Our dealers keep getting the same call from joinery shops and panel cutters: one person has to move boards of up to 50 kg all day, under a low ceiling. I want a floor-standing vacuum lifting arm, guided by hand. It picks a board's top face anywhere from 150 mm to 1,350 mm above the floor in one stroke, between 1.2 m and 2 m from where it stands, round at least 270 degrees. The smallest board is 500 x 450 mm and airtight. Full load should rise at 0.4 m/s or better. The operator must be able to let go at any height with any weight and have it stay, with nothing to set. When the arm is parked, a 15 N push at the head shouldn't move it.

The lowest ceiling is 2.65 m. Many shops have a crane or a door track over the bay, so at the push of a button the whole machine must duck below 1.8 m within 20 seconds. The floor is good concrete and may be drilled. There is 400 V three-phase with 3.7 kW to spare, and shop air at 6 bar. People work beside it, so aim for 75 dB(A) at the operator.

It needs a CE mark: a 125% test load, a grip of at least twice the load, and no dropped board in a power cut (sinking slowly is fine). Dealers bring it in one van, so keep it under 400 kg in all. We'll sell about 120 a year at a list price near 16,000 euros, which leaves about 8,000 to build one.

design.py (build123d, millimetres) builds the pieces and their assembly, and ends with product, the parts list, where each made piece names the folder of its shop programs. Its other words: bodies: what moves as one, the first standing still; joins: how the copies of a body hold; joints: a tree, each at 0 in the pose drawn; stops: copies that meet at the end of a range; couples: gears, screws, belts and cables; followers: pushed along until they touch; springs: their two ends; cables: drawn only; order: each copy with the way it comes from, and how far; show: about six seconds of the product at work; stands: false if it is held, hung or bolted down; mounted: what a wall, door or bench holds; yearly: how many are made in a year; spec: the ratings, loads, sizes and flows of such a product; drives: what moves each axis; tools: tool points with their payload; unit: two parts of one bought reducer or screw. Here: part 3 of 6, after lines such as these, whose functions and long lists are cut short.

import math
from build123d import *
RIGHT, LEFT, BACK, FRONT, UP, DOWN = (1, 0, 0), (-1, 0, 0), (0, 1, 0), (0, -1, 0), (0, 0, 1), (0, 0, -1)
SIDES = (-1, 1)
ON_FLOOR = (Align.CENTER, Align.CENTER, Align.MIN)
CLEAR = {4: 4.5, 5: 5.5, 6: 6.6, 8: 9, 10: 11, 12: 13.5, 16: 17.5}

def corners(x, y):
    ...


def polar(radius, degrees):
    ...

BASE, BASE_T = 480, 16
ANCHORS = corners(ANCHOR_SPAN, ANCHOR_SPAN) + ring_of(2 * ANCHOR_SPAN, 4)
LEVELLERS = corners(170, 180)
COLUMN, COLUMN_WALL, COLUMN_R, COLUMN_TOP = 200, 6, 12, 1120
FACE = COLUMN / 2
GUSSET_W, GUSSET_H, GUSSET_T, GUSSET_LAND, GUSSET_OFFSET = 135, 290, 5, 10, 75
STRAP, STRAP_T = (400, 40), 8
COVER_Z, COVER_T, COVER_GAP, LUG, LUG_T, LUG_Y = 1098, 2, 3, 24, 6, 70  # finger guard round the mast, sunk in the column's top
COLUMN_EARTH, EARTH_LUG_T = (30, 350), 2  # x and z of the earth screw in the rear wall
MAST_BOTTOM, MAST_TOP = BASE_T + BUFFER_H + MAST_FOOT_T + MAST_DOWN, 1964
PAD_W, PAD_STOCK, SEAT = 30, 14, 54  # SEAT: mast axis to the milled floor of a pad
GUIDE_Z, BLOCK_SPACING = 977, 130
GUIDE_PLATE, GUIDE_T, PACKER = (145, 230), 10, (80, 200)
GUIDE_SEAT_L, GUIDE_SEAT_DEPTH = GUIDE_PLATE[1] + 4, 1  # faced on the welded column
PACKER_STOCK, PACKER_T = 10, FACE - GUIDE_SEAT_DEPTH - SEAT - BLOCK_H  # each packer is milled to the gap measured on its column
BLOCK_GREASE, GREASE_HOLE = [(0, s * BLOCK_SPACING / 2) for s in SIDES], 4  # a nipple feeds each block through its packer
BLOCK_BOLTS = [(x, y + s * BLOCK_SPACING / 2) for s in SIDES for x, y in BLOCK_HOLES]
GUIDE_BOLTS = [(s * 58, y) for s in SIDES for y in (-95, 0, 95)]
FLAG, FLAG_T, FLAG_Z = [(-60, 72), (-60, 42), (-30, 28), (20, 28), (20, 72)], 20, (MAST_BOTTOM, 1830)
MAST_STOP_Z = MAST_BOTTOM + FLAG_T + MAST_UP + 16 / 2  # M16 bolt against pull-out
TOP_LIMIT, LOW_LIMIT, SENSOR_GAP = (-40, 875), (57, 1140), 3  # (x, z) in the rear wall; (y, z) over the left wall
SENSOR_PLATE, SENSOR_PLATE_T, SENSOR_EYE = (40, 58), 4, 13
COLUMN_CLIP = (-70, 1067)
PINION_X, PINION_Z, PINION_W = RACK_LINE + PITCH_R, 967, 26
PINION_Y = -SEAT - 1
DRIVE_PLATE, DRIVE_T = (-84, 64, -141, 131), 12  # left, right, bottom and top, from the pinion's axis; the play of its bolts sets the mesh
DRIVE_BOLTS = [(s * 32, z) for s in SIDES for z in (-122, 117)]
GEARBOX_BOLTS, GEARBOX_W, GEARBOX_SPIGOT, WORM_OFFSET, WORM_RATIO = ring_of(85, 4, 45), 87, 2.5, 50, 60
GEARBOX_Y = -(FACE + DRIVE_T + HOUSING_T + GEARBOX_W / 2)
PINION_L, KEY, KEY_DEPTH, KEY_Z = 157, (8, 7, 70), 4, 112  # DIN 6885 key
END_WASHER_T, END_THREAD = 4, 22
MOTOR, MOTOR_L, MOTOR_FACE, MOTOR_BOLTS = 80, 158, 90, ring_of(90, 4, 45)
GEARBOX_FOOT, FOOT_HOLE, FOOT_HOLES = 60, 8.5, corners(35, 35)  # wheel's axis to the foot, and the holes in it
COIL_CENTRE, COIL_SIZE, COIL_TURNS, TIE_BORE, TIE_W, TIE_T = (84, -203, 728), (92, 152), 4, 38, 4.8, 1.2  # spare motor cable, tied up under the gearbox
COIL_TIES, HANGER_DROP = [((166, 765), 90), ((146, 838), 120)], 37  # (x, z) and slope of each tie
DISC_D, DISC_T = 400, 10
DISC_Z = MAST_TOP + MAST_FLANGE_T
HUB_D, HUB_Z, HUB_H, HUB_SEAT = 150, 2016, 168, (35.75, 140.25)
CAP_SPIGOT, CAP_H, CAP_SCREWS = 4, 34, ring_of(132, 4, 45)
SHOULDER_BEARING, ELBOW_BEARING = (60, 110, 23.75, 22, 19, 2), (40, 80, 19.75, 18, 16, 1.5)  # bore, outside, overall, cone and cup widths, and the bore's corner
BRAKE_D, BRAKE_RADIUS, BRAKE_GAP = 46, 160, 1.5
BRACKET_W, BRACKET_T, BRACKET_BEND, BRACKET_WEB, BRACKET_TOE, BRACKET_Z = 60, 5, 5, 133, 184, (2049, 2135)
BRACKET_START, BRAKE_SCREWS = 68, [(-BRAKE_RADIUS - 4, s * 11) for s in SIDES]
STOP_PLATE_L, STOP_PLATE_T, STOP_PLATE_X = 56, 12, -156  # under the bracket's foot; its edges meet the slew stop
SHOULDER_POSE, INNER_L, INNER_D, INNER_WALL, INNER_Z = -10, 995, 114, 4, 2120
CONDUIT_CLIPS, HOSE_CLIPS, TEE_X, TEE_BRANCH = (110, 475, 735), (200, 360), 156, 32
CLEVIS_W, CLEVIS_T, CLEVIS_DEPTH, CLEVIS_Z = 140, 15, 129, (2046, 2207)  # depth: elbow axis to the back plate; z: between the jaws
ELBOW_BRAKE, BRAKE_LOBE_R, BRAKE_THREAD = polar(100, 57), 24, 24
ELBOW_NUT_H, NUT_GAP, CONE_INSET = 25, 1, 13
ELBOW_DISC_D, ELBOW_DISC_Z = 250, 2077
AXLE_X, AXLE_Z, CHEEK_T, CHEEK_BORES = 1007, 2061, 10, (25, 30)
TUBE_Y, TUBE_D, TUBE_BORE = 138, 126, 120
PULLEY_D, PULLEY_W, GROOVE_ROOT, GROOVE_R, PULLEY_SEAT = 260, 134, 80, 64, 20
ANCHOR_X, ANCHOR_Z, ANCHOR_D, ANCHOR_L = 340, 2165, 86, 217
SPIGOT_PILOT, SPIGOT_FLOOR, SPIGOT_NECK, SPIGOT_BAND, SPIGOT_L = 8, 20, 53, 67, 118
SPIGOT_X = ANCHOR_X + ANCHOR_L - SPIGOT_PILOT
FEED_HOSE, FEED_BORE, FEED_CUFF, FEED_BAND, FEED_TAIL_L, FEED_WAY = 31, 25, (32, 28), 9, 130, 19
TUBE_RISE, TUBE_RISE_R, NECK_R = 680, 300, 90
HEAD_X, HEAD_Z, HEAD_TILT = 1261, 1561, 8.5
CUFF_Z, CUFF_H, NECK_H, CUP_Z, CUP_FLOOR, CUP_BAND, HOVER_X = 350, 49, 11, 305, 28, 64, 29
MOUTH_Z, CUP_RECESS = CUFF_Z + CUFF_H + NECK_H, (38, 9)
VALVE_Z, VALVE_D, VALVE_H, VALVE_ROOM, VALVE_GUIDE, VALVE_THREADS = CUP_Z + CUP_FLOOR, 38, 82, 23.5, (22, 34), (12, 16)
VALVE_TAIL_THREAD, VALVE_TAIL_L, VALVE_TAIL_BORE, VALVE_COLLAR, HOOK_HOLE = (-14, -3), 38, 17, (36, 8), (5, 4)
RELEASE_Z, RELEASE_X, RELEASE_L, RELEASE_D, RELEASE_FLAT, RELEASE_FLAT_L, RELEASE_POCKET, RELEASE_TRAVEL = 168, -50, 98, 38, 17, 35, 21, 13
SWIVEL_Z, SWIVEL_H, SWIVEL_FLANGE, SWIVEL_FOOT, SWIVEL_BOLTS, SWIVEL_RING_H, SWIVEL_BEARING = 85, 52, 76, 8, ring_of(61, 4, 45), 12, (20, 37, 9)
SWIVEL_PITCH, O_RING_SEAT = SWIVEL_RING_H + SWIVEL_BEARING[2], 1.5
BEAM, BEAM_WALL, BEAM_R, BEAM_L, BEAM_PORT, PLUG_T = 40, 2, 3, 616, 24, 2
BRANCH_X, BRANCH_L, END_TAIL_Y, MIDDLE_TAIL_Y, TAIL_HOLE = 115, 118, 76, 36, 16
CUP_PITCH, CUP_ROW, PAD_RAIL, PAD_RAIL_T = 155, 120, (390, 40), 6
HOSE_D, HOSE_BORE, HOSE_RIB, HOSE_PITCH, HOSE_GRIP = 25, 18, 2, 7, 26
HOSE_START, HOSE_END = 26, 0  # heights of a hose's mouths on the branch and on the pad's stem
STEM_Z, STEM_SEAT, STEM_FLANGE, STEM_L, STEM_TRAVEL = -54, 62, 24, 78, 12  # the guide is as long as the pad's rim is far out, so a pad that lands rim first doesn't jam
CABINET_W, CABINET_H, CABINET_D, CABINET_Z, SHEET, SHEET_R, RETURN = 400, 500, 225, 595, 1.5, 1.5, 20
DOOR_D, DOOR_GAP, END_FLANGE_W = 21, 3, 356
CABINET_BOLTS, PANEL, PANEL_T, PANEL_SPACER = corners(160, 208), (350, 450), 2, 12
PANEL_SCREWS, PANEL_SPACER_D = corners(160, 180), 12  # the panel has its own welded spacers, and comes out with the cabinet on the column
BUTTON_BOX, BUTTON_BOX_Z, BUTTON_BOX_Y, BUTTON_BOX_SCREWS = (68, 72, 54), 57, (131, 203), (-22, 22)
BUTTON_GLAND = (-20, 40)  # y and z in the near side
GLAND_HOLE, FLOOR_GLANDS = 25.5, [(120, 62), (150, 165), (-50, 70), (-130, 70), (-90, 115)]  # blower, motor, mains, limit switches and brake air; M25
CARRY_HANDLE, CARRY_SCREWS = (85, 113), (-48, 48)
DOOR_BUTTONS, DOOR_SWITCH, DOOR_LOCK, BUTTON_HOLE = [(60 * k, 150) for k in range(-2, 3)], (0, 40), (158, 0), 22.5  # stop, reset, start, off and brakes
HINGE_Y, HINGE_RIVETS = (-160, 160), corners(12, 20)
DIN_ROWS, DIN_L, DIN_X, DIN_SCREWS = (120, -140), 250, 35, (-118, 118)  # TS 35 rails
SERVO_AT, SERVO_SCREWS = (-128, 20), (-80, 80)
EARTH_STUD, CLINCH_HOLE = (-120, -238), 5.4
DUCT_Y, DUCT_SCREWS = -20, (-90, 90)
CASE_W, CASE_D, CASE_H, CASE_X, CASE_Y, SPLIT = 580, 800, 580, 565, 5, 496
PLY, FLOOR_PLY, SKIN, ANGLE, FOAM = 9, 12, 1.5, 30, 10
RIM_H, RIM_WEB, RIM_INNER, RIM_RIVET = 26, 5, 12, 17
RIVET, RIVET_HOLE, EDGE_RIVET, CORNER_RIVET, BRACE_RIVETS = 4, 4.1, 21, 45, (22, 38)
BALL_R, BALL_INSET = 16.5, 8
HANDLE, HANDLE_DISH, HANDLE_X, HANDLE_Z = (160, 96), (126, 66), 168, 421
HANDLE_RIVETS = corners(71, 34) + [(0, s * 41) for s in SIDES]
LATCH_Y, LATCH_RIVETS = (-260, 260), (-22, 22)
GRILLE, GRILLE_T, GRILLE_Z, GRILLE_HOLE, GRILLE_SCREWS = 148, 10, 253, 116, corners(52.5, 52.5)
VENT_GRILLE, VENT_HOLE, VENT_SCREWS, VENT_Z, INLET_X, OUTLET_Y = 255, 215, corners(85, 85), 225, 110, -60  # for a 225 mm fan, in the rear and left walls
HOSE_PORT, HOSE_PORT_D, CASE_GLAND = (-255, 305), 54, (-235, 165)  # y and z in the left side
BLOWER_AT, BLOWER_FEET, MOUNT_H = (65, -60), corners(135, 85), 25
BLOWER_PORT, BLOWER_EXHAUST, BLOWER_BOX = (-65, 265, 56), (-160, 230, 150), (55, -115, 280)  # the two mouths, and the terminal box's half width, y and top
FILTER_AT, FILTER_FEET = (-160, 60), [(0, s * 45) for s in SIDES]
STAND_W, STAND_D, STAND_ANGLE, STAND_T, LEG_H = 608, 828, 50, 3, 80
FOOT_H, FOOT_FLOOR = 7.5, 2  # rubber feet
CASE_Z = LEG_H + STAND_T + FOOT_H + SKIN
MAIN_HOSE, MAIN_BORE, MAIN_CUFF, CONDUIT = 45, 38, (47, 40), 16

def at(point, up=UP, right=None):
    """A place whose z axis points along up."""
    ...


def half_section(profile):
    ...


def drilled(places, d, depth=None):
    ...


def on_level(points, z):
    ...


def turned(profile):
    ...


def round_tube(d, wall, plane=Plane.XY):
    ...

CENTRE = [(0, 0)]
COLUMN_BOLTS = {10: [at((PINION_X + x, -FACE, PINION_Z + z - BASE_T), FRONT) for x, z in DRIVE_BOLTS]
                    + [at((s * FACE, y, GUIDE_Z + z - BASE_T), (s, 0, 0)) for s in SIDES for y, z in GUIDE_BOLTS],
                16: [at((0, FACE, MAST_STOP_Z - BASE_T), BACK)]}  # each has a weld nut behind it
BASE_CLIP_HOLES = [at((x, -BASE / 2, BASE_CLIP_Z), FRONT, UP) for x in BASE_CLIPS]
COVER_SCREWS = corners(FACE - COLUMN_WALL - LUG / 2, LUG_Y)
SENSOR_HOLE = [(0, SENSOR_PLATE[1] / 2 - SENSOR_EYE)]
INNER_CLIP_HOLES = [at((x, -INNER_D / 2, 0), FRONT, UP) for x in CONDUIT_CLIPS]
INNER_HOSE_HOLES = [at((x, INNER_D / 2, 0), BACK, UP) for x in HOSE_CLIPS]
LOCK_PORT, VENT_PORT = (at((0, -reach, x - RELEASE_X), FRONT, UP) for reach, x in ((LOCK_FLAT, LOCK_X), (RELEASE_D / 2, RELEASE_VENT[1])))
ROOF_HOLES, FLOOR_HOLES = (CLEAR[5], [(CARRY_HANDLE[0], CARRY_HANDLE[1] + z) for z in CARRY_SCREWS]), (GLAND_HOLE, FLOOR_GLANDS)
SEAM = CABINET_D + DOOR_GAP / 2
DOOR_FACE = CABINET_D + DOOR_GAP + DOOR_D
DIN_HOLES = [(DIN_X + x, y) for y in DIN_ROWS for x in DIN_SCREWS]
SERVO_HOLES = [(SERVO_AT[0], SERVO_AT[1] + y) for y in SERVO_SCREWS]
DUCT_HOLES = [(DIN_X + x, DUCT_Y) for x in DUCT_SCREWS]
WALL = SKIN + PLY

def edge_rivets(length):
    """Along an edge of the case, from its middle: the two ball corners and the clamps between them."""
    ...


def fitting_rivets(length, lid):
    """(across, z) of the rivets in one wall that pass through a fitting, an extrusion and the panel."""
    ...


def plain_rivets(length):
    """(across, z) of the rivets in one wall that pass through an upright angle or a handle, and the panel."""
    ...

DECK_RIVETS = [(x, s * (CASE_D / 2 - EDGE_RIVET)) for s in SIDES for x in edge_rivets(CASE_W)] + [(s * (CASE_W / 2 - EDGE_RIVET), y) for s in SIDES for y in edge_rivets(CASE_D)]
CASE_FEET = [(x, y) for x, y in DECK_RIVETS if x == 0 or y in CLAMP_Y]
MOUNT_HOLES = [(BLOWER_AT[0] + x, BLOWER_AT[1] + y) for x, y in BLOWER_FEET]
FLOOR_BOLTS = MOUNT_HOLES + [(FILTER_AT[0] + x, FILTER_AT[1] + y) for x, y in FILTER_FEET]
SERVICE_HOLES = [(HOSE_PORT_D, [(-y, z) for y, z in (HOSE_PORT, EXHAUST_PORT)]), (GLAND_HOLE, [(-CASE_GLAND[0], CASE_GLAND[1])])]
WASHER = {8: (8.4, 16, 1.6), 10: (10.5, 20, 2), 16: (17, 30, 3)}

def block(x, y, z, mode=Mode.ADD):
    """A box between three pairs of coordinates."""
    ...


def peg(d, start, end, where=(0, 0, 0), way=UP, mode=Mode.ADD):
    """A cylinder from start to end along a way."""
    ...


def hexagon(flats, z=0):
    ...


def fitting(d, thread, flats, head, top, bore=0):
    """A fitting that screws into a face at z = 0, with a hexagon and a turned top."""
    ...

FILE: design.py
def make_servo_motor():
    """Its flange lies on z = 0 and its body along +z; brake and encoder fill the rear."""
    with BuildPart() as piece:
        with BuildSketch():
            RectangleRounded(MOTOR, MOTOR, 5)
        extrude(amount=8)
        with BuildSketch(Plane.XY.offset(8)) as section:
            Rectangle(MOTOR, MOTOR)
            chamfer(section.vertices(), 25)
        extrude(amount=MOTOR_L - 8)
        chamfer(piece.edges().group_by(Axis.Z)[-1], 4)
        peg(70, -3, 0)
        block((MOTOR / 2, MOTOR / 2 + 14), (-12, 12), (68, 96))
        block((MOTOR / 2, MOTOR / 2 + 9), (-10, 10), (124, 146))
        for z in (88, 120):
            extrude(round_tube(MOTOR + 20, 10.6, Plane.XY.offset(z + 10)), 1, mode=Mode.SUBTRACT)
        peg(19.1, -3, 100, mode=Mode.SUBTRACT)
        peg(41, 14.9, 80.1, mode=Mode.SUBTRACT)
        drilled(MOTOR_BOLTS, CLEAR[6], 8)
    return piece.part


def make_servo_rotor():
    with BuildPart() as piece:
        revolve(half_section(([(19, -35, 1), (19, 15), (40, 15), (40, 80), (19, 80), (19, 99)], [])), Axis.Z)
        block((0, 12), (-3, 3), (-32, -8))
    return piece.part


STOP_PLATE_Z = BRACKET_Z[0] - BRACKET_T / 2 - STOP_PLATE_T
SHOULDER_BRAKE_H = STOP_PLATE_Z - (DISC_Z + DISC_T) - BRAKE_GAP
ELBOW_BRAKE_REACH = ELBOW_DISC_Z - (CLEVIS_Z[0] - CLEVIS_T) - BRAKE_GAP
BRAKE_PORT = (29, -16)  # reach and height of the push-in air fitting


def make_shoulder_brake():
    """Hangs by its top face at z = 0; the friction pad is at the bottom. Its air fitting points away from the hub, sheltered by the stop plate."""
    with BuildPart() as piece:
        revolve(half_section(([(30, -SHOULDER_BRAKE_H), (30, 6 - SHOULDER_BRAKE_H), (16, 6 - SHOULDER_BRAKE_H), (16, -32), (BRAKE_D, -32, 2), (BRAKE_D, 0)], [])), Axis.Z)
        peg(12, 0, BRAKE_PORT[0], (0, 0, BRAKE_PORT[1]), LEFT)
        drilled([(x + BRAKE_RADIUS, y) for x, y in BRAKE_SCREWS], 5, 10)
    return piece.part


def make_elbow_brake():
    """Screws into the jaw from below, up to its shoulder at z = 0."""
    with BuildPart() as piece:
        revolve(half_section(([(BRAKE_D, -32, 2), (BRAKE_D, 0), (BRAKE_THREAD, 0), (BRAKE_THREAD, CLEVIS_T), (16, CLEVIS_T), (16, ELBOW_BRAKE_REACH - 6), (22, ELBOW_BRAKE_REACH - 6), (22, ELBOW_BRAKE_REACH)], [])), Axis.Z)
        peg(12, 0, BRAKE_PORT[0], (0, 0, BRAKE_PORT[1]), RIGHT)
    return piece.part


CLIP_FOOT, CLIP_FLOOR = 8, 3


def clip(d, length):
    """A saddle clip on z = 0 for a conduit or hose that runs along y; its screw lies under the conduit."""
    with BuildPart() as piece:
        with BuildSketch(Plane.XZ):
            with Locations((0, CLIP_FOOT + d / 2)):
                Circle(d * 0.55 + 1.6)
            Rectangle(d * 0.6 + 10, CLIP_FOOT + d / 2, align=(Align.CENTER, Align.MIN))
            with Locations((0, CLIP_FOOT + d / 2)):
                Circle(d / 2 + 0.5, mode=Mode.SUBTRACT)
                Rectangle(0.7 * d, d, align=(Align.CENTER, Align.MIN), mode=Mode.SUBTRACT)
        extrude(amount=length / 2, both=True)
        drilled(CENTRE, CLEAR[4], CLIP_FOOT)
        peg(8.5, CLIP_FLOOR, CLIP_FOOT + d / 2, mode=Mode.SUBTRACT)
    return piece.part


def make_conduit_clip():
    return clip(CONDUIT, 24)


def make_hose_clip():
    return clip(MAIN_HOSE, 24)


TEE_WAY = (math.sqrt(0.5), 0, math.sqrt(0.5))


def make_conduit_tee():
    """The main run lies along z."""
    with BuildPart() as piece:
        for d, mode in ((CONDUIT + 6, Mode.ADD), (CONDUIT + 1, Mode.SUBTRACT)):
            peg(d, -25, 25, mode=mode)
            peg(d - 0.5, 0, TEE_BRANCH, way=TEE_WAY, mode=mode)
    return piece.part


def make_cable_tie(hanger=False):
    """Round a bundle that runs along z; the hanger's loop rises through a hole in the gearbox's foot."""
    loop = GEARBOX_W / 2 - FOOT_HOLES[-1][1] - FOOT_HOLE / 2 + 2.2
    with BuildPart() as piece:
        with BuildSketch():
            for grown, mode in ((TIE_T, Mode.ADD), (0, Mode.SUBTRACT)):
                Circle(TIE_BORE / 2 + grown, mode=mode)
                if hanger:
                    with Locations((GEARBOX_Y - GEARBOX_W / 2 - COIL_CENTRE[1] + loop / 2 - 0.1, 0)):
                        Rectangle(loop + 2 * grown, HANGER_DROP + 7.1 + grown, align=(Align.CENTER, Align.MIN), mode=mode)
        extrude(amount=TIE_W / 2, both=True)
        block((-TIE_BORE / 2 - 5, -TIE_BORE / 2 - TIE_T / 2), (-3, 3), (-4, 4))
    return piece.part


# ---------------------------------------------------------------- lift tube and hoses

WRAP_R = GROOVE_ROOT + TUBE_D / 2
PULLEY_CENTRE, RISE_CENTRE = Vector(AXLE_X, AXLE_Z), Vector(TUBE_RISE, ANCHOR_Z + TUBE_RISE_R)
NECK_CENTRE = Vector(HEAD_X, HEAD_Z) + Vector(polar(MOUTH_Z, 90 + HEAD_TILT)) - Vector(polar(NECK_R, HEAD_TILT))


def tangent_angle(centre, reach, side):
    """Where on the pulley a straight run leaves for the bend about another centre."""
    way = centre - PULLEY_CENTRE
    return math.degrees(math.atan2(way.Y, way.X) + side * math.acos(reach / way.length))


WRAP_START, WRAP_END = tangent_angle(RISE_CENTRE, WRAP_R + TUBE_RISE_R, -1), tangent_angle(NECK_CENTRE, WRAP_R - NECK_R, 1)
TUBE_START, TUBE_END = Vector(SPIGOT_X + SPIGOT_NECK, ANCHOR_Z), NECK_CENTRE + Vector(polar(NECK_R, WRAP_END))


def make_lift_tube():
    """The contracted tube in its sleeve, about the pulley's centre; the wire helix is left undrawn."""
    start, end, rise = TUBE_START - PULLEY_CENTRE, TUBE_END - PULLEY_CENTRE, RISE_CENTRE - PULLEY_CENTRE
    with BuildPart() as piece:
        with BuildLine():
            run = Line(start, (rise.X, start.Y))
            bend = TangentArc(run @ 1, rise - Vector(polar(TUBE_RISE_R, WRAP_START)), tangent=RIGHT)
            Line(bend @ 1, polar(WRAP_R, WRAP_START))
            ThreePointArc(*[polar(WRAP_R, a) for a in (WRAP_START, (WRAP_START + WRAP_END) / 2, WRAP_END)])
            Line(polar(WRAP_R, WRAP_END), end)
        sweep(round_tube(TUBE_D, (TUBE_D - TUBE_BORE) / 2, Plane(start, z_dir=RIGHT)))
    return piece.part


def make_lift_tube_collar():
    """The end of the sleeve, where the tube pays out."""
    bend, angle = Axis((-NECK_R, 0, 0), FRONT), WRAP_END - HEAD_TILT
    with BuildPart() as piece:
        revolve(round_tube(TUBE_D + 6, (TUBE_D + 6 - TUBE_BORE) / 2), bend, angle)
        for pleat in (1, 3):
            revolve(round_tube(TUBE_D + 12, 4).rotate(bend, pleat * angle / 5), bend, angle / 5)
    return piece.part


def make_lift_tube_neck():
    """The last turn of the tube, which bends as the head hangs straight."""
    return turned(([(136, 0, 2), (136, NECK_H, 2)], [(TUBE_BORE, 0), (TUBE_BORE, NECK_H)]))


CUFF_BAND = (18, 34)


def make_lift_tube_cuff():
    ribs = [(134, 0, 2), (138, CUFF_BAND[0], 2), (128, CUFF_BAND[0]), (128, CUFF_BAND[1]), (138, CUFF_BAND[1], 2), (138, 44, 2), (130, 44), (130, CUFF_H)]
    return turned((ribs, [(TUBE_BORE, 0), (TUBE_BORE, CUFF_H)]))


def band_clamp(d, width, thickness):
    with BuildPart() as piece:
        extrude(round_tube(d + 2 * thickness, thickness), width)
        block((-width * 0.7, width * 0.7), (d / 2 + thickness / 4, d / 2 + width * 0.6), (0, width))
        peg(width * 0.5, 0, width, (0, d / 2 + width * 0.33, width / 2), RIGHT)
    return piece.part


def pad_hose(span, radius, bends):
    """A corrugated hose in the XZ plane, from its tail at x = 0 over to a pad's stem at x = span; each bend is (share of the span, offset, z)."""
    with BuildPart() as piece:
        with BuildLine(Plane.XZ) as line:
            FilletPolyline((0, HOSE_START), *[(share * span + x, z) for share, x, z in bends], (span, HOSE_END), radius=radius)
        path = line.wire()
        across = lambda s: Plane(path @ (s / path.length), x_dir=BACK, z_dir=path % (s / path.length))
        sweep(round_tube(HOSE_D - 2 * HOSE_RIB, (HOSE_D - HOSE_BORE) / 2 - HOSE_RIB, across(0)), path)
        cuffs = [(0, HOSE_GRIP), (path.length - HOSE_GRIP, HOSE_GRIP)]
        ribs = [(HOSE_GRIP + (k + 0.5) * HOSE_PITCH, HOSE_PITCH / 2) for k in range(int((path.length - 2 * HOSE_GRIP) / HOSE_PITCH - 0.5))]
        for start, length in cuffs + ribs:
            extrude(round_tube(HOSE_D, HOSE_RIB + 0.5, across(start + length / 2)), length / 2, both=True)
    return piece.part


END_SPAN, MIDDLE_SPAN = math.hypot(CUP_PITCH - BRANCH_X, CUP_ROW - END_TAIL_Y), math.hypot(BRANCH_X, CUP_ROW - MIDDLE_TAIL_Y)


def make_gauge():
    with BuildPart() as piece:
        peg(10, -9, 0)
        extrude(hexagon(12), 24)
        peg(42, -12, 12, (0, 0, 42), RIGHT)
        peg(37, 10, 12, (0, 0, 42), RIGHT, Mode.SUBTRACT)
    return piece.part


# ---------------------------------------------------------------- bought units of the cabinet


def make_button_box():
    width, height, depth = BUTTON_BOX
    with BuildPart() as piece:
        with BuildSketch():
            RectangleRounded(width, height, 6)
        extrude(amount=depth)
        chamfer(piece.edges().group_by(Axis.Z)[-1], 2)
        block((7 - width / 2, width / 2 - 7), (10 - height / 2, height / 2 - 10), (10, depth - 4), Mode.SUBTRACT)
        drilled(on_level(corners(width / 2 - 7, height / 2 - 7), depth), 6, 2)
        drilled([(0, 0, depth)], 22, 4)
        drilled([(0, y) for y in BUTTON_BOX_SCREWS], 4, 9)
        drilled([at((0, s * height / 2, depth / 2), (0, s, 0)) for s in SIDES], 25, 18)
    return piece.part


def make_mast_button():
    return turned(([(22, -8), (22, 0), (30, 0), (30, 9, 1), (22, 9), (22, 12, 1)], []))


def operator(top):
    """A control for a 22.5 hole, with its M22 barrel behind z = 0."""
    return turned(([(22, -16, 0.5), (22, 0), *top], []))


def make_stop_button():
    return operator([(30, 0), (30, 12), (20, 12), (20, 20), (40, 20), (40, 32, 5)])


def make_push_button():
    return operator([(30, 0), (30, 10, 1), (23, 10), (23, 13, 1)])


def knob(d, bar):
    with BuildPart() as piece:
        revolve(half_section(([(22, -16, 0.5), (22, 0), (d, 0), (d, 10, 2)], [])), Axis.Z)
        block((-bar / 2, bar / 2), (3 - d / 2, d / 2 - 3), (10, 26))
    return piece.part


def contact_block(width, height, depth):
    with BuildPart() as piece:
        Box(width, height, depth, align=ON_FLOOR)
        drilled(CENTRE, 22, 16)
        drilled([(s * width / 4, t * height / 3, depth) for s in SIDES for t in SIDES], 5, 4)
    return piece.part


def make_lock_cam():
    """The lock's nut and its tongue, which lies behind the shell's return."""
    behind = DOOR_D + DOOR_GAP
    with BuildPart() as piece:
        peg(30, 0, behind + 4)
        block((0, 34), (-9, 9), (behind, behind + 4))
        drilled(CENTRE, 22, 16)
    return piece.part


def make_door_hinge():
    with BuildPart() as piece:
        block((-19, 19), (-30, 30), (0, SKIN))
        peg(10, -30, 30, (0, 0, 5.5), BACK)
        drilled(HINGE_RIVETS, RIVET_HOLE)
    return piece.part


def make_door_seal():
    """Stuck inside the door, and squeezed by a quarter against the shell's return."""
    with BuildPart() as piece:
        with BuildSketch():
            RectangleRounded(CABINET_W - 10, CABINET_H - 10, 8)
            RectangleRounded(CABINET_W - 30, CABINET_H - 30, 3, mode=Mode.SUBTRACT)
        extrude(amount=DOOR_GAP + DOOR_D - SHEET)
    return piece.part


def make_earth_stud():
    with BuildPart() as piece:
        peg(4, 0, 15)
        peg(9, 0, 3)
        extrude(hexagon(7, 3), 3.2)
        block((0, 14), (-2.5, 2.5), (1.5, 3))
    return piece.part


def make_earth_lug():
    with BuildPart() as piece:
        peg(10, 0, EARTH_LUG_T)
        block((0, 14), (-2.5, 2.5), (0.5, EARTH_LUG_T))
        drilled(CENTRE, CLEAR[5])
    return piece.part


def make_carry_handle():
    with BuildPart() as piece:
        with BuildSketch(Plane.XZ):
            Polygon((-60, 0), (-36, 0), (-28, 12), (28, 12), (36, 0), (60, 0), (60, 10), (34, 20), (-34, 20), (-60, 10), align=None)
        extrude(amount=11, both=True)
        drilled([(x, 0) for x in CARRY_SCREWS], 5, 9)
    return piece.part


DIN_H = 7.5


def make_din_rail():
    half = [(13.5, 0), (13.5, DIN_H - 1), (17.5, DIN_H - 1), (17.5, DIN_H), (12.5, DIN_H), (12.5, 1)]
    with BuildPart() as piece:
        with BuildSketch(Plane.YZ):
            Polygon(*half, *[(-y, z) for y, z in half[::-1]], align=None)
        extrude(amount=DIN_L / 2, both=True)
        drilled([(x, 0) for x in DIN_SCREWS], CLEAR[4])
    return piece.part


def din_device(width, height, depth, poles):
    """Clips over a TS 35 rail that lies along x on z = 0; its screw terminals line the top and bottom steps."""
    with BuildPart() as piece:
        block((-width / 2, width / 2), (-height / 2, height / 2), (3, 0.75 * depth))
        block((-width / 2, width / 2), (-height / 4, height / 4), (3, depth))
        block((-width, width), (-17.5, 17.5), (DIN_H - 1, DIN_H), Mode.SUBTRACT)
        block((-width, width), (-16.9, 16.9), (0, DIN_H), Mode.SUBTRACT)
        with Locations((0, 0, 0.75 * depth)):
            with GridLocations(width / poles, 0.75 * height, poles, 2):
                Hole(2.2, 4)
    return piece.part


def make_servo_drive():
    with BuildPart() as piece:
        block((-27, 27), (-87, 87), (0, 4))
        block((-27, 27), (-72, 72), (4, 150))
        with Locations(*[(x, 0, 60) for x in (-22, -15, -8)]):
            Box(3, 150, 90, mode=Mode.SUBTRACT)
        block((-20, -6), (-60, 20), (150, 162))
        block((6, 20), (-60, -30), (150, 160))
        drilled([(0, y) for y in SERVO_SCREWS], CLEAR[4])
    return piece.part


def make_wire_duct():
    with BuildPart() as piece:
        Box(DIN_L, 40, 60, align=ON_FLOOR)
        block((-DIN_L, DIN_L), (-18, 18), (2, 60), Mode.SUBTRACT)
        with Locations((0, 0, 8)):
            with GridLocations(20, 0, 12, 1):
                Box(10, 50, 60, align=ON_FLOOR, mode=Mode.SUBTRACT)
        drilled([(x, 0) for x in DUCT_SCREWS], CLEAR[4])
    return piece.part


# ---------------------------------------------------------------- bought units of the case


def make_ball_corner():
    """Over the case's corner at the origin; the case lies toward +x, +y and +z."""
    wing = [(-SKIN, -SKIN, 0.1), (50, -SKIN, 0.1), (56, 24, 6), (46, 30, 4), (30, 30, 6), (30, 46, 4), (24, 56, 6), (-SKIN, 50, 0.1)]
    with BuildPart() as piece:
        for plane in (Plane.XY, Plane.YZ, Plane.ZX):
            with BuildSketch(plane):
                Polygon(*[p[:2] for p in wing], align=None)
                with Locations((CORNER_RIVET, EDGE_RIVET), (EDGE_RIVET, CORNER_RIVET)):
                    Circle(RIVET_HOLE / 2, mode=Mode.SUBTRACT)
            extrude(amount=-SKIN)
        with Locations((BALL_INSET,) * 3):
            Sphere(BALL_R)
            Sphere(BALL_R - SKIN, mode=Mode.SUBTRACT)
        block((0, 60), (0, 60), (0, 60), Mode.SUBTRACT)
    return piece.part


def corner_strap(leg, width, rivets, height):
    """A strap bent round an edge of the case, which runs along z."""
    with BuildPart() as piece:
        with Locations((-SKIN, -SKIN, 0)):
            Box(leg + SKIN, leg + SKIN, width, align=(Align.MIN, Align.MIN, Align.CENTER))
        block((0, 2 * leg), (0, 2 * leg), (-width, width), Mode.SUBTRACT)
        fillet([e for e in piece.edges() if abs(e.length - SKIN) < 0.01 and max(e.center().X, e.center().Y) > leg - 0.01], 6)
        drilled([place for rivet in rivets for place in (at((rivet, 0, height), FRONT), at((0, rivet, height), LEFT))], RIVET_HOLE, SKIN)
    return piece.part


BRACE_H = 24


def make_rim_brace():
    return corner_strap(46, BRACE_H, BRACE_RIVETS, RIM_RIVET - RIM_H + BRACE_H / 2)


def make_edge_clamp():
    return corner_strap(35, 32, [EDGE_RIVET], 0)


def make_case_foot():
    return turned(([(22, 0, 1), (24, FOOT_H)], [(10, 0), (10, FOOT_H - FOOT_FLOOR), (RIVET_HOLE, FOOT_H - FOOT_FLOOR), (RIVET_HOLE, FOOT_H)]))


def make_handle_dish():
    with BuildPart() as piece:
        with BuildSketch():
            RectangleRounded(*HANDLE, 18)
        extrude(amount=SKIN)
        with BuildSketch():
            RectangleRounded(*HANDLE_DISH, 12)
        extrude(amount=-11)
        with BuildSketch(Plane.XY.offset(SKIN)):
            RectangleRounded(HANDLE_DISH[0] - 3, HANDLE_DISH[1] - 3, 10.5)
        extrude(amount=-11, mode=Mode.SUBTRACT)
        block((-40, 40), (6, 28), (-9.5, -2))
        for x in range(-30, 31, 20):
            peg(7, -2, -0.5, (x, 17, 0))
        with BuildLine(Plane.XY.offset(-4)):
            FilletPolyline((-40, 20), (-52, 20), (-52, -20), (52, -20), (52, 20), (40, 20), radius=8)
        with BuildSketch(Plane((-40, 20, -4), z_dir=LEFT)):
            Circle(3.5)
        sweep()
        drilled(HANDLE_RIVETS, RIVET_HOLE)
    return piece.part


def make_handle_grip():
    with BuildPart() as piece:
        with BuildSketch(Plane((0, -20, -4), x_dir=BACK, z_dir=RIGHT)):
            SlotOverall(18, 10.6)
            Circle(3.5, mode=Mode.SUBTRACT)
        extrude(amount=40, both=True)
    return piece.part


def make_latch():
    """On the rim's face, z = 0; the split is at y = 0 and the hook lies over the keeper's lip."""
    with BuildPart() as piece:
        with BuildSketch():
            with Locations((0, -46)):
                RectangleRounded(56, 88, 6)
        extrude(amount=SKIN)
        block((-16, 16), (-66, -6), (SKIN, 9))
        block((-14, 14), (-30, 16), (8, 10))
        block((-14, 14), (13, 16), (3, 10))
        peg(26, 9, 14, (0, -40, 0))
        with BuildSketch(Plane((0, -40, 13), x_dir=BACK, z_dir=RIGHT)):
            Polygon((-9, 0), (9, 0), (22, 14), (22, 28), (4, 24), (-4, 24), (-22, 28), (-22, 14), align=None)
        extrude(amount=1, both=True)
        drilled([(x, -RIM_RIVET) for x in LATCH_RIVETS], RIVET_HOLE)
    return piece.part


def make_latch_keeper():
    with BuildPart() as piece:
        with BuildSketch():
            with Locations((0, 14)):
                RectangleRounded(56, 24, 5)
        extrude(amount=SKIN)
        block((-15, 15), (6, 13), (SKIN, 7.5))
        drilled([(x, RIM_RIVET) for x in LATCH_RIVETS], RIVET_HOLE)
    return piece.part


def louvre(size, opening, screws, d, throat):
    with BuildPart() as piece:
        with BuildSketch():
            RectangleRounded(size, size, 3)
        extrude(amount=GRILLE_T)
        with BuildSketch(Plane.YZ):
            with GridLocations(12, 0, (size - 16) // 12, 1):
                Polygon((-5, GRILLE_T), (throat - 2, GRILLE_T), (throat + 1, 6), (1, 6), align=None)
        extrude(amount=size / 2 - 4, both=True, mode=Mode.SUBTRACT)
        drilled(CENTRE, opening, 6.5)
        drilled(screws, d, 7.8)
    return piece.part


def make_grille():
    return louvre(GRILLE, GRILLE_HOLE, GRILLE_SCREWS, 4, 3)


def make_large_grille():
    return louvre(VENT_GRILLE, VENT_HOLE, VENT_SCREWS, 5, 7.5)


FAN, FAN_T, FAN_FLANGE = 225, 80, 4


def make_fan():
    """Its flange lies on z = 0."""
    with BuildPart() as piece:
        with BuildSketch():
            RectangleRounded(FAN, FAN, 10)
        extrude(amount=FAN_FLANGE)
        peg(FAN - 3, 0, FAN_T)
        drilled(CENTRE, VENT_HOLE)
        with BuildSketch(Plane.XY.offset(10)):
            Circle(45)
            with PolarLocations(76, 7):
                Rectangle(66, 4)
        extrude(amount=FAN_T - 20)
        drilled(VENT_SCREWS, CLEAR[5])
    return piece.part


def make_grommet():
    return turned(([(HOSE_PORT_D + 3, -PLY - 3, 1), (HOSE_PORT_D + 3, -PLY), (HOSE_PORT_D, -PLY), (HOSE_PORT_D, 0), (HOSE_PORT_D + 10, 0), (HOSE_PORT_D + 10, 3, 1)], [(MAIN_HOSE + 1, -PLY - 3), (MAIN_HOSE + 1, 3)]))


def make_blower_mount():
    return turned(([(40, 0, 1), (40, MOUNT_H, 1), (8, MOUNT_H), (8, MOUNT_H + 16, 0.6)], [(8, 0), (8, 13), (0, 13)]))


BLOWER_FOOT, BLOWER_AXIS = 5, (0, 0, 134)


def make_blower():
    """A dry vane pump: the finned motor in front, the pump's housing behind it, and the exhaust silencer on its end."""
    coupling = Plane(BLOWER_AXIS, x_dir=RIGHT, z_dir=FRONT).offset(-20)
    half, middle, top = BLOWER_BOX
    with BuildPart() as piece:
        with BuildSketch():
            RectangleRounded(300, 220, 10)
        extrude(amount=BLOWER_FOOT)
        with BuildSketch(coupling):
            Circle(84)
            with PolarLocations(87, 20):
                Rectangle(18, 4)
        extrude(amount=200)
        peg(196, -245, -180, BLOWER_AXIS, BACK)
        with BuildSketch(coupling):
            RectangleRounded(230, 260, 30)
        extrude(amount=-200)
        block((-115, 115), (190, 260), (100, 200))
        block((-half, half), (middle - half, middle + half), (205, top))
        for mouth, out in ((BLOWER_PORT, BACK), (BLOWER_EXHAUST, LEFT)):
            peg(MAIN_BORE, -50, 0, mouth, out)
            peg(32, -100, 0, mouth, out, Mode.SUBTRACT)
        drilled(on_level(BLOWER_FEET, BLOWER_FOOT), CLEAR[8], BLOWER_FOOT)
    return piece.part


FILTER_H, FILTER_PORT = 330, (120, HOSE_PORT[1] - SKIN - FLOOR_PLY)


def make_filter():
    with BuildPart() as piece:
        revolve(half_section(([(120, 0), (120, 20), (150, 40), (150, 245), (160, 245), (160, 255), (150, 255), (150, FILTER_H, 8)], [])), Axis.Z)
        for way in (FRONT, BACK):
            peg(MAIN_BORE, 0, FILTER_PORT[0], (0, 0, FILTER_PORT[1]), way)
        peg(140, 44, FILTER_H - 14, mode=Mode.SUBTRACT)
        peg(32, -FILTER_PORT[0], FILTER_PORT[0], (0, 0, FILTER_PORT[1]), BACK, Mode.SUBTRACT)
        drilled(FILTER_FEET, 8, 13)
        drilled([(0, 0, FILTER_H)], 33, 14)
    return piece.part


def make_relief_valve():
    return fitting(33, 14, 41, 12, [(44, 12), (44, 70, 3), (12, 70), (12, 84, 1)])


# ---------------------------------------------------------------- where every copy stands, link by link

AROUND = (RIGHT, BACK, LEFT, FRONT)
DRIVE = at((PINION_X, -FACE, PINION_Z), FRONT, RIGHT)
GEARBOX = DRIVE * Pos(0, 0, -GEARBOX_Y - FACE)
SERVO = GEARBOX * at((MOTOR_FACE, WORM_OFFSET, 0), RIGHT, BACK)
GUIDES = [at((s * (FACE - GUIDE_SEAT_DEPTH), 0, GUIDE_Z), (s, 0, 0), (0, s, 0)) for s in SIDES]
RAILS = [at((s * SEAT, 0, MAST_BOTTOM), (s, 0, 0), UP) for s in SIDES]
RACK_SEAT = at((0, -SEAT, MAST_BOTTOM), FRONT, UP)
INNER = Rot(0, 0, SHOULDER_POSE)
JAWS = INNER * Pos(INNER_L, 0, 0)
OUTER = Pos(*polar(INNER_L, SHOULDER_POSE), 0)
WHEEL = OUTER * at((AXLE_X, 0, AXLE_Z), BACK, RIGHT)
ANCHOR = OUTER * at((ANCHOR_X, TUBE_Y, ANCHOR_Z), RIGHT, UP)
SPIGOT = OUTER * at((SPIGOT_X, TUBE_Y, ANCHOR_Z), RIGHT, UP)
HEAD = OUTER * Pos(HEAD_X, TUBE_Y, HEAD_Z) * Rot(0, -HEAD_TILT, 0)
RELEASE = HEAD * at((0, 0, RELEASE_Z), RIGHT, UP)
LOCK = RELEASE * Pos(0, 0, RELEASE_X) * LOCK_PORT
VALVE = HEAD * Pos(0, 0, VALVE_Z)
FEED_ENDS = SPIGOT * Pos(0, 0, SPIGOT_FLOOR + FEED_TAIL_L), VALVE * Pos(0, 0, VALVE_H + VALVE_TAIL_L)  # mouths of the feed hose's two tails
STEMS = [HEAD * Pos(k * CUP_PITCH, s * CUP_ROW, 0) for s in SIDES for k in (-1, 0, 1)]
CABINET = at((-FACE - STRAP_T, 0, CABINET_Z), LEFT, FRONT)
MOUNTING = CABINET * Pos(0, 0, SHEET + PANEL_SPACER + PANEL_T)
BOXES = [CABINET * at((CABINET_W / 2, y, BUTTON_BOX_Z), RIGHT, DOWN) for y in BUTTON_BOX_Y]
CASE = Pos(CASE_X, CASE_Y, CASE_Z)
END_WALLS = [CASE * at((0, s * CASE_D / 2, 0), (0, s, 0), (-s, 0, 0)) for s in SIDES]
SIDE_WALLS = [CASE * at((s * CASE_W / 2, 0, 0), (s, 0, 0), (0, s, 0)) for s in SIDES]
WALLS = [(wall, CASE_W) for wall in END_WALLS] + [(wall, CASE_D) for wall in SIDE_WALLS]
CASE_FLOOR = CASE * Pos(0, 0, SKIN + FLOOR_PLY)
STAND = [Pos(CASE_X, CASE_Y, 0) * at(Vector(way) * size / 2, way, Vector(UP).cross(Vector(way))) for way, size in zip(AROUND, (STAND_W, STAND_D) * 2)]
FLIP = Rot(180, 0, 0)


def level(z, *frames):
    return [frame * Pos(0, 0, z) for frame in frames or [Location()]]


def pattern(points, z, *frames, flip=False):
    return [frame * at((x, y, z), DOWN if flip else UP, RIGHT) for frame in frames or [Location()] for x, y in points]


def upright(wall, length, z, hanging=False):
    """On a wall's left edge, with x and y running into the case."""
    return wall * (at((-length / 2, z, 0), FRONT, DOWN) if hanging else at((-length / 2, z, 0), BACK, RIGHT))


def lying(wall, top, along=0):
    """On a wall's bottom or top edge, with x and y running into the case."""
    return wall * (at((along, CASE_H, 0), RIGHT, FRONT) if top else at((along, 0, 0), LEFT, BACK))


def hose_run(tail, stem):
    return HEAD * at((*tail, 0), UP, Vector(stem) - Vector(tail))


END_TAILS = corners(BRANCH_X, END_TAIL_Y)
MIDDLE_TAILS = [(s * BRANCH_X, s * MIDDLE_TAIL_Y) for s in SIDES]
END_HOSES = [hose_run(tail, stem) for tail, stem in zip(END_TAILS, corners(CUP_PITCH, CUP_ROW))]
BRANCHES = [HEAD * at((x * BRANCH_X, y * BEAM / 2, 0), UP, (0, y, 0)) for x, y in corners(1, 1)]
FIXED_CLIPS = [*BASE_CLIP_HOLES, at((COLUMN_CLIP[0], -FACE, COLUMN_CLIP[1]), FRONT, RIGHT)]
ARM_CLIPS, ARM_HOSE_CLIPS = ([INNER * Pos(0, 0, INNER_Z) * place for place in row] for row in (INNER_CLIP_HOLES, INNER_HOSE_HOLES))
SENSORS = [at((TOP_LIMIT[0], FLAG[0][1] + SENSOR_GAP, TOP_LIMIT[1]), BACK), at((FLAG[0][0] - SENSOR_GAP, *LOW_LIMIT), LEFT)]
CABINET_GLANDS = [CABINET * at((x, -CABINET_H / 2, z), FRONT) for x, z in FLOOR_GLANDS] + [CABINET * at((CABINET_W / 2, *BUTTON_GLAND), RIGHT)]
CASE_GLAND_AT = SIDE_WALLS[0] * Pos(*SERVICE_HOLES[1][1][0], -SKIN)
HINGES = [CABINET * at((-CABINET_W / 2, y, SEAM), LEFT, UP) for y in HINGE_Y]
GRILLES = [wall * Pos(0, GRILLE_Z, 0) for wall in (END_WALLS[0], SIDE_WALLS[1])]
INLET, OUTLET = END_WALLS[1] * Pos(-INLET_X, VENT_Z, 0), SIDE_WALLS[0] * Pos(-OUTLET_Y, VENT_Z, 0)
BLOWER = CASE_FLOOR * Pos(*BLOWER_AT, MOUNT_H)
CASE_TAILS = [BLOWER * at(BLOWER_PORT, FRONT, RIGHT), *[CASE_FLOOR * at((FILTER_AT[0], FILTER_AT[1] + s * FILTER_PORT[0], FILTER_PORT[1]), (0, -s, 0), (-s, 0, 0)) for s in SIDES],
              BLOWER * at(BLOWER_EXHAUST, RIGHT, BACK)]  # mouths of the blower and the filter
TEE = INNER * at((TEE_X, -INNER_D / 2 - CLIP_FOOT - CONDUIT / 2, INNER_Z), LEFT, (0, -0.8, -0.6))
SHOULDER_BEARINGS = [Pos(0, 0, HUB_Z + HUB_SEAT[0] - SHOULDER_BEARING[2]), Pos(0, 0, HUB_Z + HUB_SEAT[1] + SHOULDER_BEARING[2]) * FLIP]
ELBOW_BEARINGS = [OUTER * Pos(0, 0, CLEVIS_Z[0] + CONE_INSET), OUTER * Pos(0, 0, CLEVIS_Z[1] - CONE_INSET) * FLIP]
ELBOW_NUT_Z = CLEVIS_Z[0] - CLEVIS_T - NUT_GAP - ELBOW_NUT_H
PULLEY_BEARINGS = [WHEEL * Pos(0, 0, TUBE_Y + z) for z in (PULLEY_SEAT - PULLEY_W / 2 - 15, PULLEY_W / 2 - PULLEY_SEAT)]
SWIVEL_BEARINGS = [HEAD * Pos(0, 0, SWIVEL_Z + SWIVEL_RING_H + z) for z in (0, SWIVEL_PITCH)]
SPINDLE_NUT_Z = HUB_Z + HUB_SEAT[1] + SHOULDER_BEARING[2]
CAP_Z = HUB_Z + HUB_H - CAP_SPIGOT
PAD_HUB_Z = STEM_Z - STEM_TRAVEL
DOOR_CONTROLS = ("Stop button", "Reset button", "Start button", "Off button", "Brake selector")
# Switchgear on the rails: width, height, depth, poles, x and row
SWITCHGEAR = {"Motor breaker": (45, 90, 78, 3, -52, 0), "Contactor": (45, 78, 88, 4, -4, 0), "Control breaker": (36, 82, 72, 2, 40, 0), "Power supply": (40, 90, 100, 4, 82, 0),
              "Safety relay": (22, 100, 112, 3, 117, 0), "Brake valve": (22, 78, 70, 2, -66, 1), "Terminal strip": (186, 52, 46, 30, 45, 1)}

FRAME = {
    "Base plate": level(0),
    "Column": level(BASE_T),
    "Weld nut": [Pos(0, 0, BASE_T) * place * FLIP for place in level(-COLUMN_WALL, *COLUMN_BOLTS[10])],
    "Stop weld nut": [Pos(0, 0, BASE_T) * place * FLIP for place in level(-COLUMN_WALL, *COLUMN_BOLTS[16])],
    "Cover lug": pattern(COVER_SCREWS, COVER_Z - LUG_T),
    "Column cover": [Pos(0, 0, COVER_Z), Pos(0, 0, COVER_Z + COVER_T) * Rot(0, 180, 0)],
    "Cover screw": pattern(COVER_SCREWS, COVER_Z + COVER_T),
    "Gusset": [at(Vector(way) * FACE + Vector(0, 0, BASE_T), Vector(way).cross(Vector(UP)), way) * Pos(0, 0, s * GUSSET_OFFSET - GUSSET_T / 2) for way in AROUND for s in SIDES],
    "Cabinet strap": [CABINET * Pos(0, y, -STRAP_T) for y in sorted({y for _, y in CABINET_BOLTS})],
    "Sensor plate": [at((-FACE, LOW_LIMIT[0], LOW_LIMIT[1] - SENSOR_HOLE[0][1]), LEFT, FRONT)],
    "Floor anchor": pattern(ANCHORS, 0),
    "Anchor washer": pattern(ANCHORS, BASE_T),
    "Anchor nut": pattern(ANCHORS, BASE_T + WASHER[16][2]),
    "Levelling screw": pattern(LEVELLERS, 50),
    "Levelling nut": pattern(LEVELLERS, BASE_T),
    "Mast buffer": level(BASE_T),
    "Guide block": [rail * Pos(GUIDE_Z - MAST_BOTTOM + s * BLOCK_SPACING / 2, 0, 0) for rail in RAILS for s in SIDES],

    "Guide packer": level(-PACKER_T, *GUIDES),
    "Guide plate": GUIDES,
    "Block bolt": pattern(BLOCK_BOLTS, GUIDE_T, *GUIDES),
    "Guide bolt": pattern(GUIDE_BOLTS, GUIDE_T, *GUIDES),
    "Guide nipple": pattern(BLOCK_GREASE, GUIDE_T, *GUIDES),
    "Mast stop bolt": [at((0, FACE, MAST_STOP_Z), BACK)],
    "Limit sensor": SENSORS,
    "Sensor nut": [at((TOP_LIMIT[0], FACE, TOP_LIMIT[1]), BACK), at((-FACE - SENSOR_PLATE_T, *LOW_LIMIT), LEFT)],
    "Drive plate": [DRIVE],
    "Drive washer": pattern(DRIVE_BOLTS, DRIVE_T, DRIVE),
    "Drive bolt": pattern(DRIVE_BOLTS, DRIVE_T + WASHER[10][2], DRIVE),
    "Pinion housing": [DRIVE],
    "Pinion bearing outer": [DRIVE],
    "Gearbox housing": [GEARBOX],
    "Gearbox seal": level(GEARBOX_W / 2 - 3, GEARBOX),
    "Gearbox screw": pattern(GEARBOX_BOLTS, 0, DRIVE, flip=True),
    "Servo motor": [SERVO],
    "Motor screw": pattern(MOTOR_BOLTS, 8, SERVO),
    "Coil tie": [at((x, COIL_CENTRE[1], z), (polar(1, slope)[0], 0, polar(1, slope)[1]), BACK) for (x, z), slope in COIL_TIES],
    "Coil hanger": [at((PINION_X + FOOT_HOLES[-1][0], COIL_CENTRE[1], PINION_Z - GEARBOX_FOOT - HANGER_DROP), RIGHT, BACK)],
    "Frame clip": FIXED_CLIPS,
    "Frame clip screw": level(CLIP_FLOOR, *FIXED_CLIPS),

    "Cabinet shell": [CABINET],
    "Cabinet roof": [CABINET * at((0, CABINET_H / 2, 0), FRONT, RIGHT)],
    "Cabinet floor": [CABINET * at((0, -CABINET_H / 2, 0), BACK, LEFT)],
    "Cabinet door": [CABINET * at((0, 0, DOOR_FACE), DOWN, LEFT)],
    "Earth stud": pattern([EARTH_STUD], SHEET, CABINET) + pattern([(EARTH_STUD[0], -190)], DOOR_FACE - SHEET, CABINET, flip=True),
    "Earth lug": [at((COLUMN_EARTH[0], FACE, COLUMN_EARTH[1]), BACK, LEFT)],
    "Earth screw": [at((COLUMN_EARTH[0], FACE + EARTH_LUG_T, COLUMN_EARTH[1]), BACK, LEFT)],
    "Door seal": level(CABINET_D, CABINET),
    "Door hinge": HINGES,
    "Hinge rivet": pattern(HINGE_RIVETS, SKIN, *HINGES),
    "Door lock": pattern([DOOR_LOCK], DOOR_FACE, CABINET),
    "Lock cam": pattern([DOOR_LOCK], DOOR_FACE - SHEET, CABINET, flip=True),
    **{name: pattern([place], DOOR_FACE, CABINET) for name, place in zip(DOOR_CONTROLS, DOOR_BUTTONS)},
    "Contact block": pattern(DOOR_BUTTONS, DOOR_FACE - SHEET, CABINET, flip=True),
    "Isolator handle": pattern([DOOR_SWITCH], DOOR_FACE, CABINET),
    "Isolator": pattern([DOOR_SWITCH], DOOR_FACE - SHEET, CABINET, flip=True),
    "Carry handle": [CABINET * at((CARRY_HANDLE[0], CABINET_H / 2, CARRY_HANDLE[1]), BACK, UP)],
    "Carry handle screw": [CABINET * at((x, CABINET_H / 2 - SHEET, z), FRONT) for x, z in ROOF_HOLES[1]],
    "Panel spacer": pattern(PANEL_SCREWS, SHEET, CABINET),
    "Mounting panel": level(-PANEL_T, MOUNTING),
    "Clinch nut": pattern(DIN_HOLES + DUCT_HOLES + SERVO_HOLES, -PANEL_T, MOUNTING, flip=True),
    "Cabinet washer": pattern(CABINET_BOLTS, SHEET, CABINET),
    "Cabinet bolt": pattern(CABINET_BOLTS, SHEET + WASHER[8][2], CABINET),
    "Mounting screw": pattern(PANEL_SCREWS, 0, MOUNTING),
    "DIN rail": pattern([(DIN_X, y) for y in DIN_ROWS], 0, MOUNTING),
    "Wire duct": pattern([(DIN_X, DUCT_Y)], 0, MOUNTING),
    "Servo drive": pattern([SERVO_AT], 0, MOUNTING),
    "Panel screw": pattern(DIN_HOLES, 1, MOUNTING) + pattern(DUCT_HOLES, 2, MOUNTING) + pattern(SERVO_HOLES, 4, MOUNTING),
    **{name: pattern([(x, DIN_ROWS[row])], 0, MOUNTING) for name, (*_, x, row) in SWITCHGEAR.items()},
    "Button box": BOXES,
    "Mast button": level(BUTTON_BOX[2], *BOXES),
    "Button box screw": pattern([(0, y) for y in BUTTON_BOX_SCREWS], -SHEET, *BOXES, flip=True),
    "Box gland": [box * at((0, s * BUTTON_BOX[1] / 2, BUTTON_BOX[2] / 2), (0, s, 0)) for box, s in zip(BOXES, SIDES)],
    "Cabinet gland": CABINET_GLANDS,
    "Cabinet gland nut": [place * FLIP for place in level(-SHEET, *CABINET_GLANDS)],

    "Stand side": [side * at((0, LEG_H, 0), RIGHT, DOWN) for side in STAND[0::2]],
    "Stand end": [side * at((0, LEG_H, 0), RIGHT, DOWN) for side in STAND[1::2]],
    "Stand leg": [upright(side, length, 0) for side, length in zip(STAND, (STAND_D, STAND_W) * 2)],
    "Case floor": level(SKIN, CASE),
    "End panel": level(-WALL, END_WALLS[0]),
    "Fan panel": level(-WALL, END_WALLS[1]),
    "Hose panel": level(-WALL, SIDE_WALLS[0]),
    "Vent panel": level(-WALL, SIDE_WALLS[1]),
    "Lid top": level(CASE_H - WALL, CASE),
    "Lid end": level(-WALL, *END_WALLS),
    "Lid side": level(-WALL, *SIDE_WALLS),
    "Short angle": [lying(wall, top) for top in (False, True) for wall in END_WALLS],
    "Long angle": [lying(wall, top) for top in (False, True) for wall in SIDE_WALLS],
    "Upright angle": [upright(wall, length, 0) for wall, length in WALLS],
    "Lid angle": [upright(wall, length, 0) for wall, length in WALLS],
    "Short tongue rim": [wall * at((0, SPLIT, 0), LEFT, DOWN) for wall in END_WALLS],
    "Long tongue rim": [wall * at((0, SPLIT, 0), LEFT, DOWN) for wall in SIDE_WALLS],
    "Short groove rim": [wall * at((0, SPLIT, 0), RIGHT, DOWN) for wall in END_WALLS],
    "Long groove rim": [wall * at((0, SPLIT, 0), RIGHT, DOWN) for wall in SIDE_WALLS],
    "Ball corner": [upright(wall, length, CASE_H * top, top) for top in (False, True) for wall, length in WALLS],
    "Rim brace": [upright(wall, length, SPLIT + s * (RIM_H - BRACE_H / 2), s < 0) for s in SIDES for wall, length in WALLS],
    "Edge clamp": [lying(wall, top, u) for top in (False, True) for wall, length in WALLS for u in edge_rivets(length)[1:-1]],
    "Handle dish": pattern([(s * HANDLE_X, HANDLE_Z) for s in SIDES], -SKIN, *END_WALLS),
    "Handle grip": pattern([(s * HANDLE_X, HANDLE_Z) for s in SIDES], -SKIN, *END_WALLS),
    "Latch": pattern([(y, SPLIT) for y in LATCH_Y], 0, *SIDE_WALLS),
    "Latch keeper": pattern([(y, SPLIT) for y in LATCH_Y], 0, *SIDE_WALLS),
    "Body rivet": [place for wall, length in WALLS for place in pattern([(u, z) for u, z in fitting_rivets(length, False) if z < SPLIT / 2 or length / 2 - abs(u) in BRACE_RIVETS], SKIN, wall)],
    "Latch rivet": pattern([(y + dy, SPLIT - RIM_RIVET) for y in LATCH_Y for dy in LATCH_RIVETS], SKIN, *SIDE_WALLS),
    "Lid rivet": [place for wall, length in WALLS for place in pattern(fitting_rivets(length, True), SKIN, wall)] + pattern(DECK_RIVETS, CASE_H + SKIN, CASE),
    "Floor rivet": pattern([place for place in DECK_RIVETS if place not in CASE_FEET], -SKIN, CASE, flip=True),
    "Case foot": pattern(CASE_FEET, -SKIN - FOOT_H, CASE),
    "Foot rivet": pattern(CASE_FEET, -SKIN - FOOT_FLOOR, CASE, flip=True),
    "Panel rivet": [place for wall, length in WALLS for place in pattern(plain_rivets(length), 0, wall)],
    "Grille": level(-SKIN, *GRILLES),
    "Grille screw": pattern(GRILLE_SCREWS, -WALL, *GRILLES, flip=True),
    "Large grille": level(-SKIN, INLET, OUTLET),
    "Outlet screw": pattern(VENT_SCREWS, -WALL, OUTLET, flip=True),
    "Case fan": pattern(CENTRE, -WALL, INLET, flip=True),
    "Fan screw": pattern(VENT_SCREWS, -WALL - FAN_FLANGE, INLET, flip=True),
    "Hose grommet": pattern(SERVICE_HOLES[0][1], -SKIN, SIDE_WALLS[0]),
    "End lining": level(-WALL - FOAM, END_WALLS[0]),
    "Fan lining": level(-WALL - FOAM, END_WALLS[1]),
    "Hose lining": level(-WALL - FOAM, SIDE_WALLS[0]),
    "Vent lining": level(-WALL - FOAM, SIDE_WALLS[1]),
    "Lid lining": level(CASE_H - WALL - FOAM, CASE),
    "Case gland": [CASE_GLAND_AT],
    "Case gland nut": [CASE_GLAND_AT * Pos(0, 0, -PLY) * FLIP],
    "Blower mount": pattern(MOUNT_HOLES, 0, CASE_FLOOR),
    "Blower": [BLOWER],
    "Blower nut": pattern(MOUNT_HOLES, MOUNT_H + BLOWER_FOOT, CASE_FLOOR),
    "Filter": pattern([FILTER_AT], 0, CASE_FLOOR),
    "Relief valve": pattern([FILTER_AT], FILTER_H, CASE_FLOOR),
    "Case hose cuff": CASE_TAILS,
    "Case hose band": level(14, *CASE_TAILS),
    "Floor washer": pattern(FLOOR_BOLTS, SKIN, CASE, flip=True),
    "Floor bolt": pattern(FLOOR_BOLTS, SKIN - WASHER[8][2], CASE, flip=True),
}
ROTOR = {"Servo rotor": [SERVO], "Gearbox worm": level(-MOTOR_FACE, SERVO)}
PINION = {
    "Pinion shaft": level(-FACE - PINION_Y, DRIVE),
    "Pinion bearing inner": [DRIVE],
    "Pinion spacer": level(DRIVE_T, DRIVE),
    "Pinion key": [DRIVE * at((12.5 - KEY_DEPTH, 0, KEY_Z - FACE - PINION_Y), RIGHT, UP)],
    "Gearbox wheel": [GEARBOX],
    "Pinion washer": level(GEARBOX_W / 2 + GEARBOX_SPIGOT, GEARBOX),
    "Pinion screw": level(GEARBOX_W / 2 + GEARBOX_SPIGOT + END_WASHER_T, GEARBOX),
}
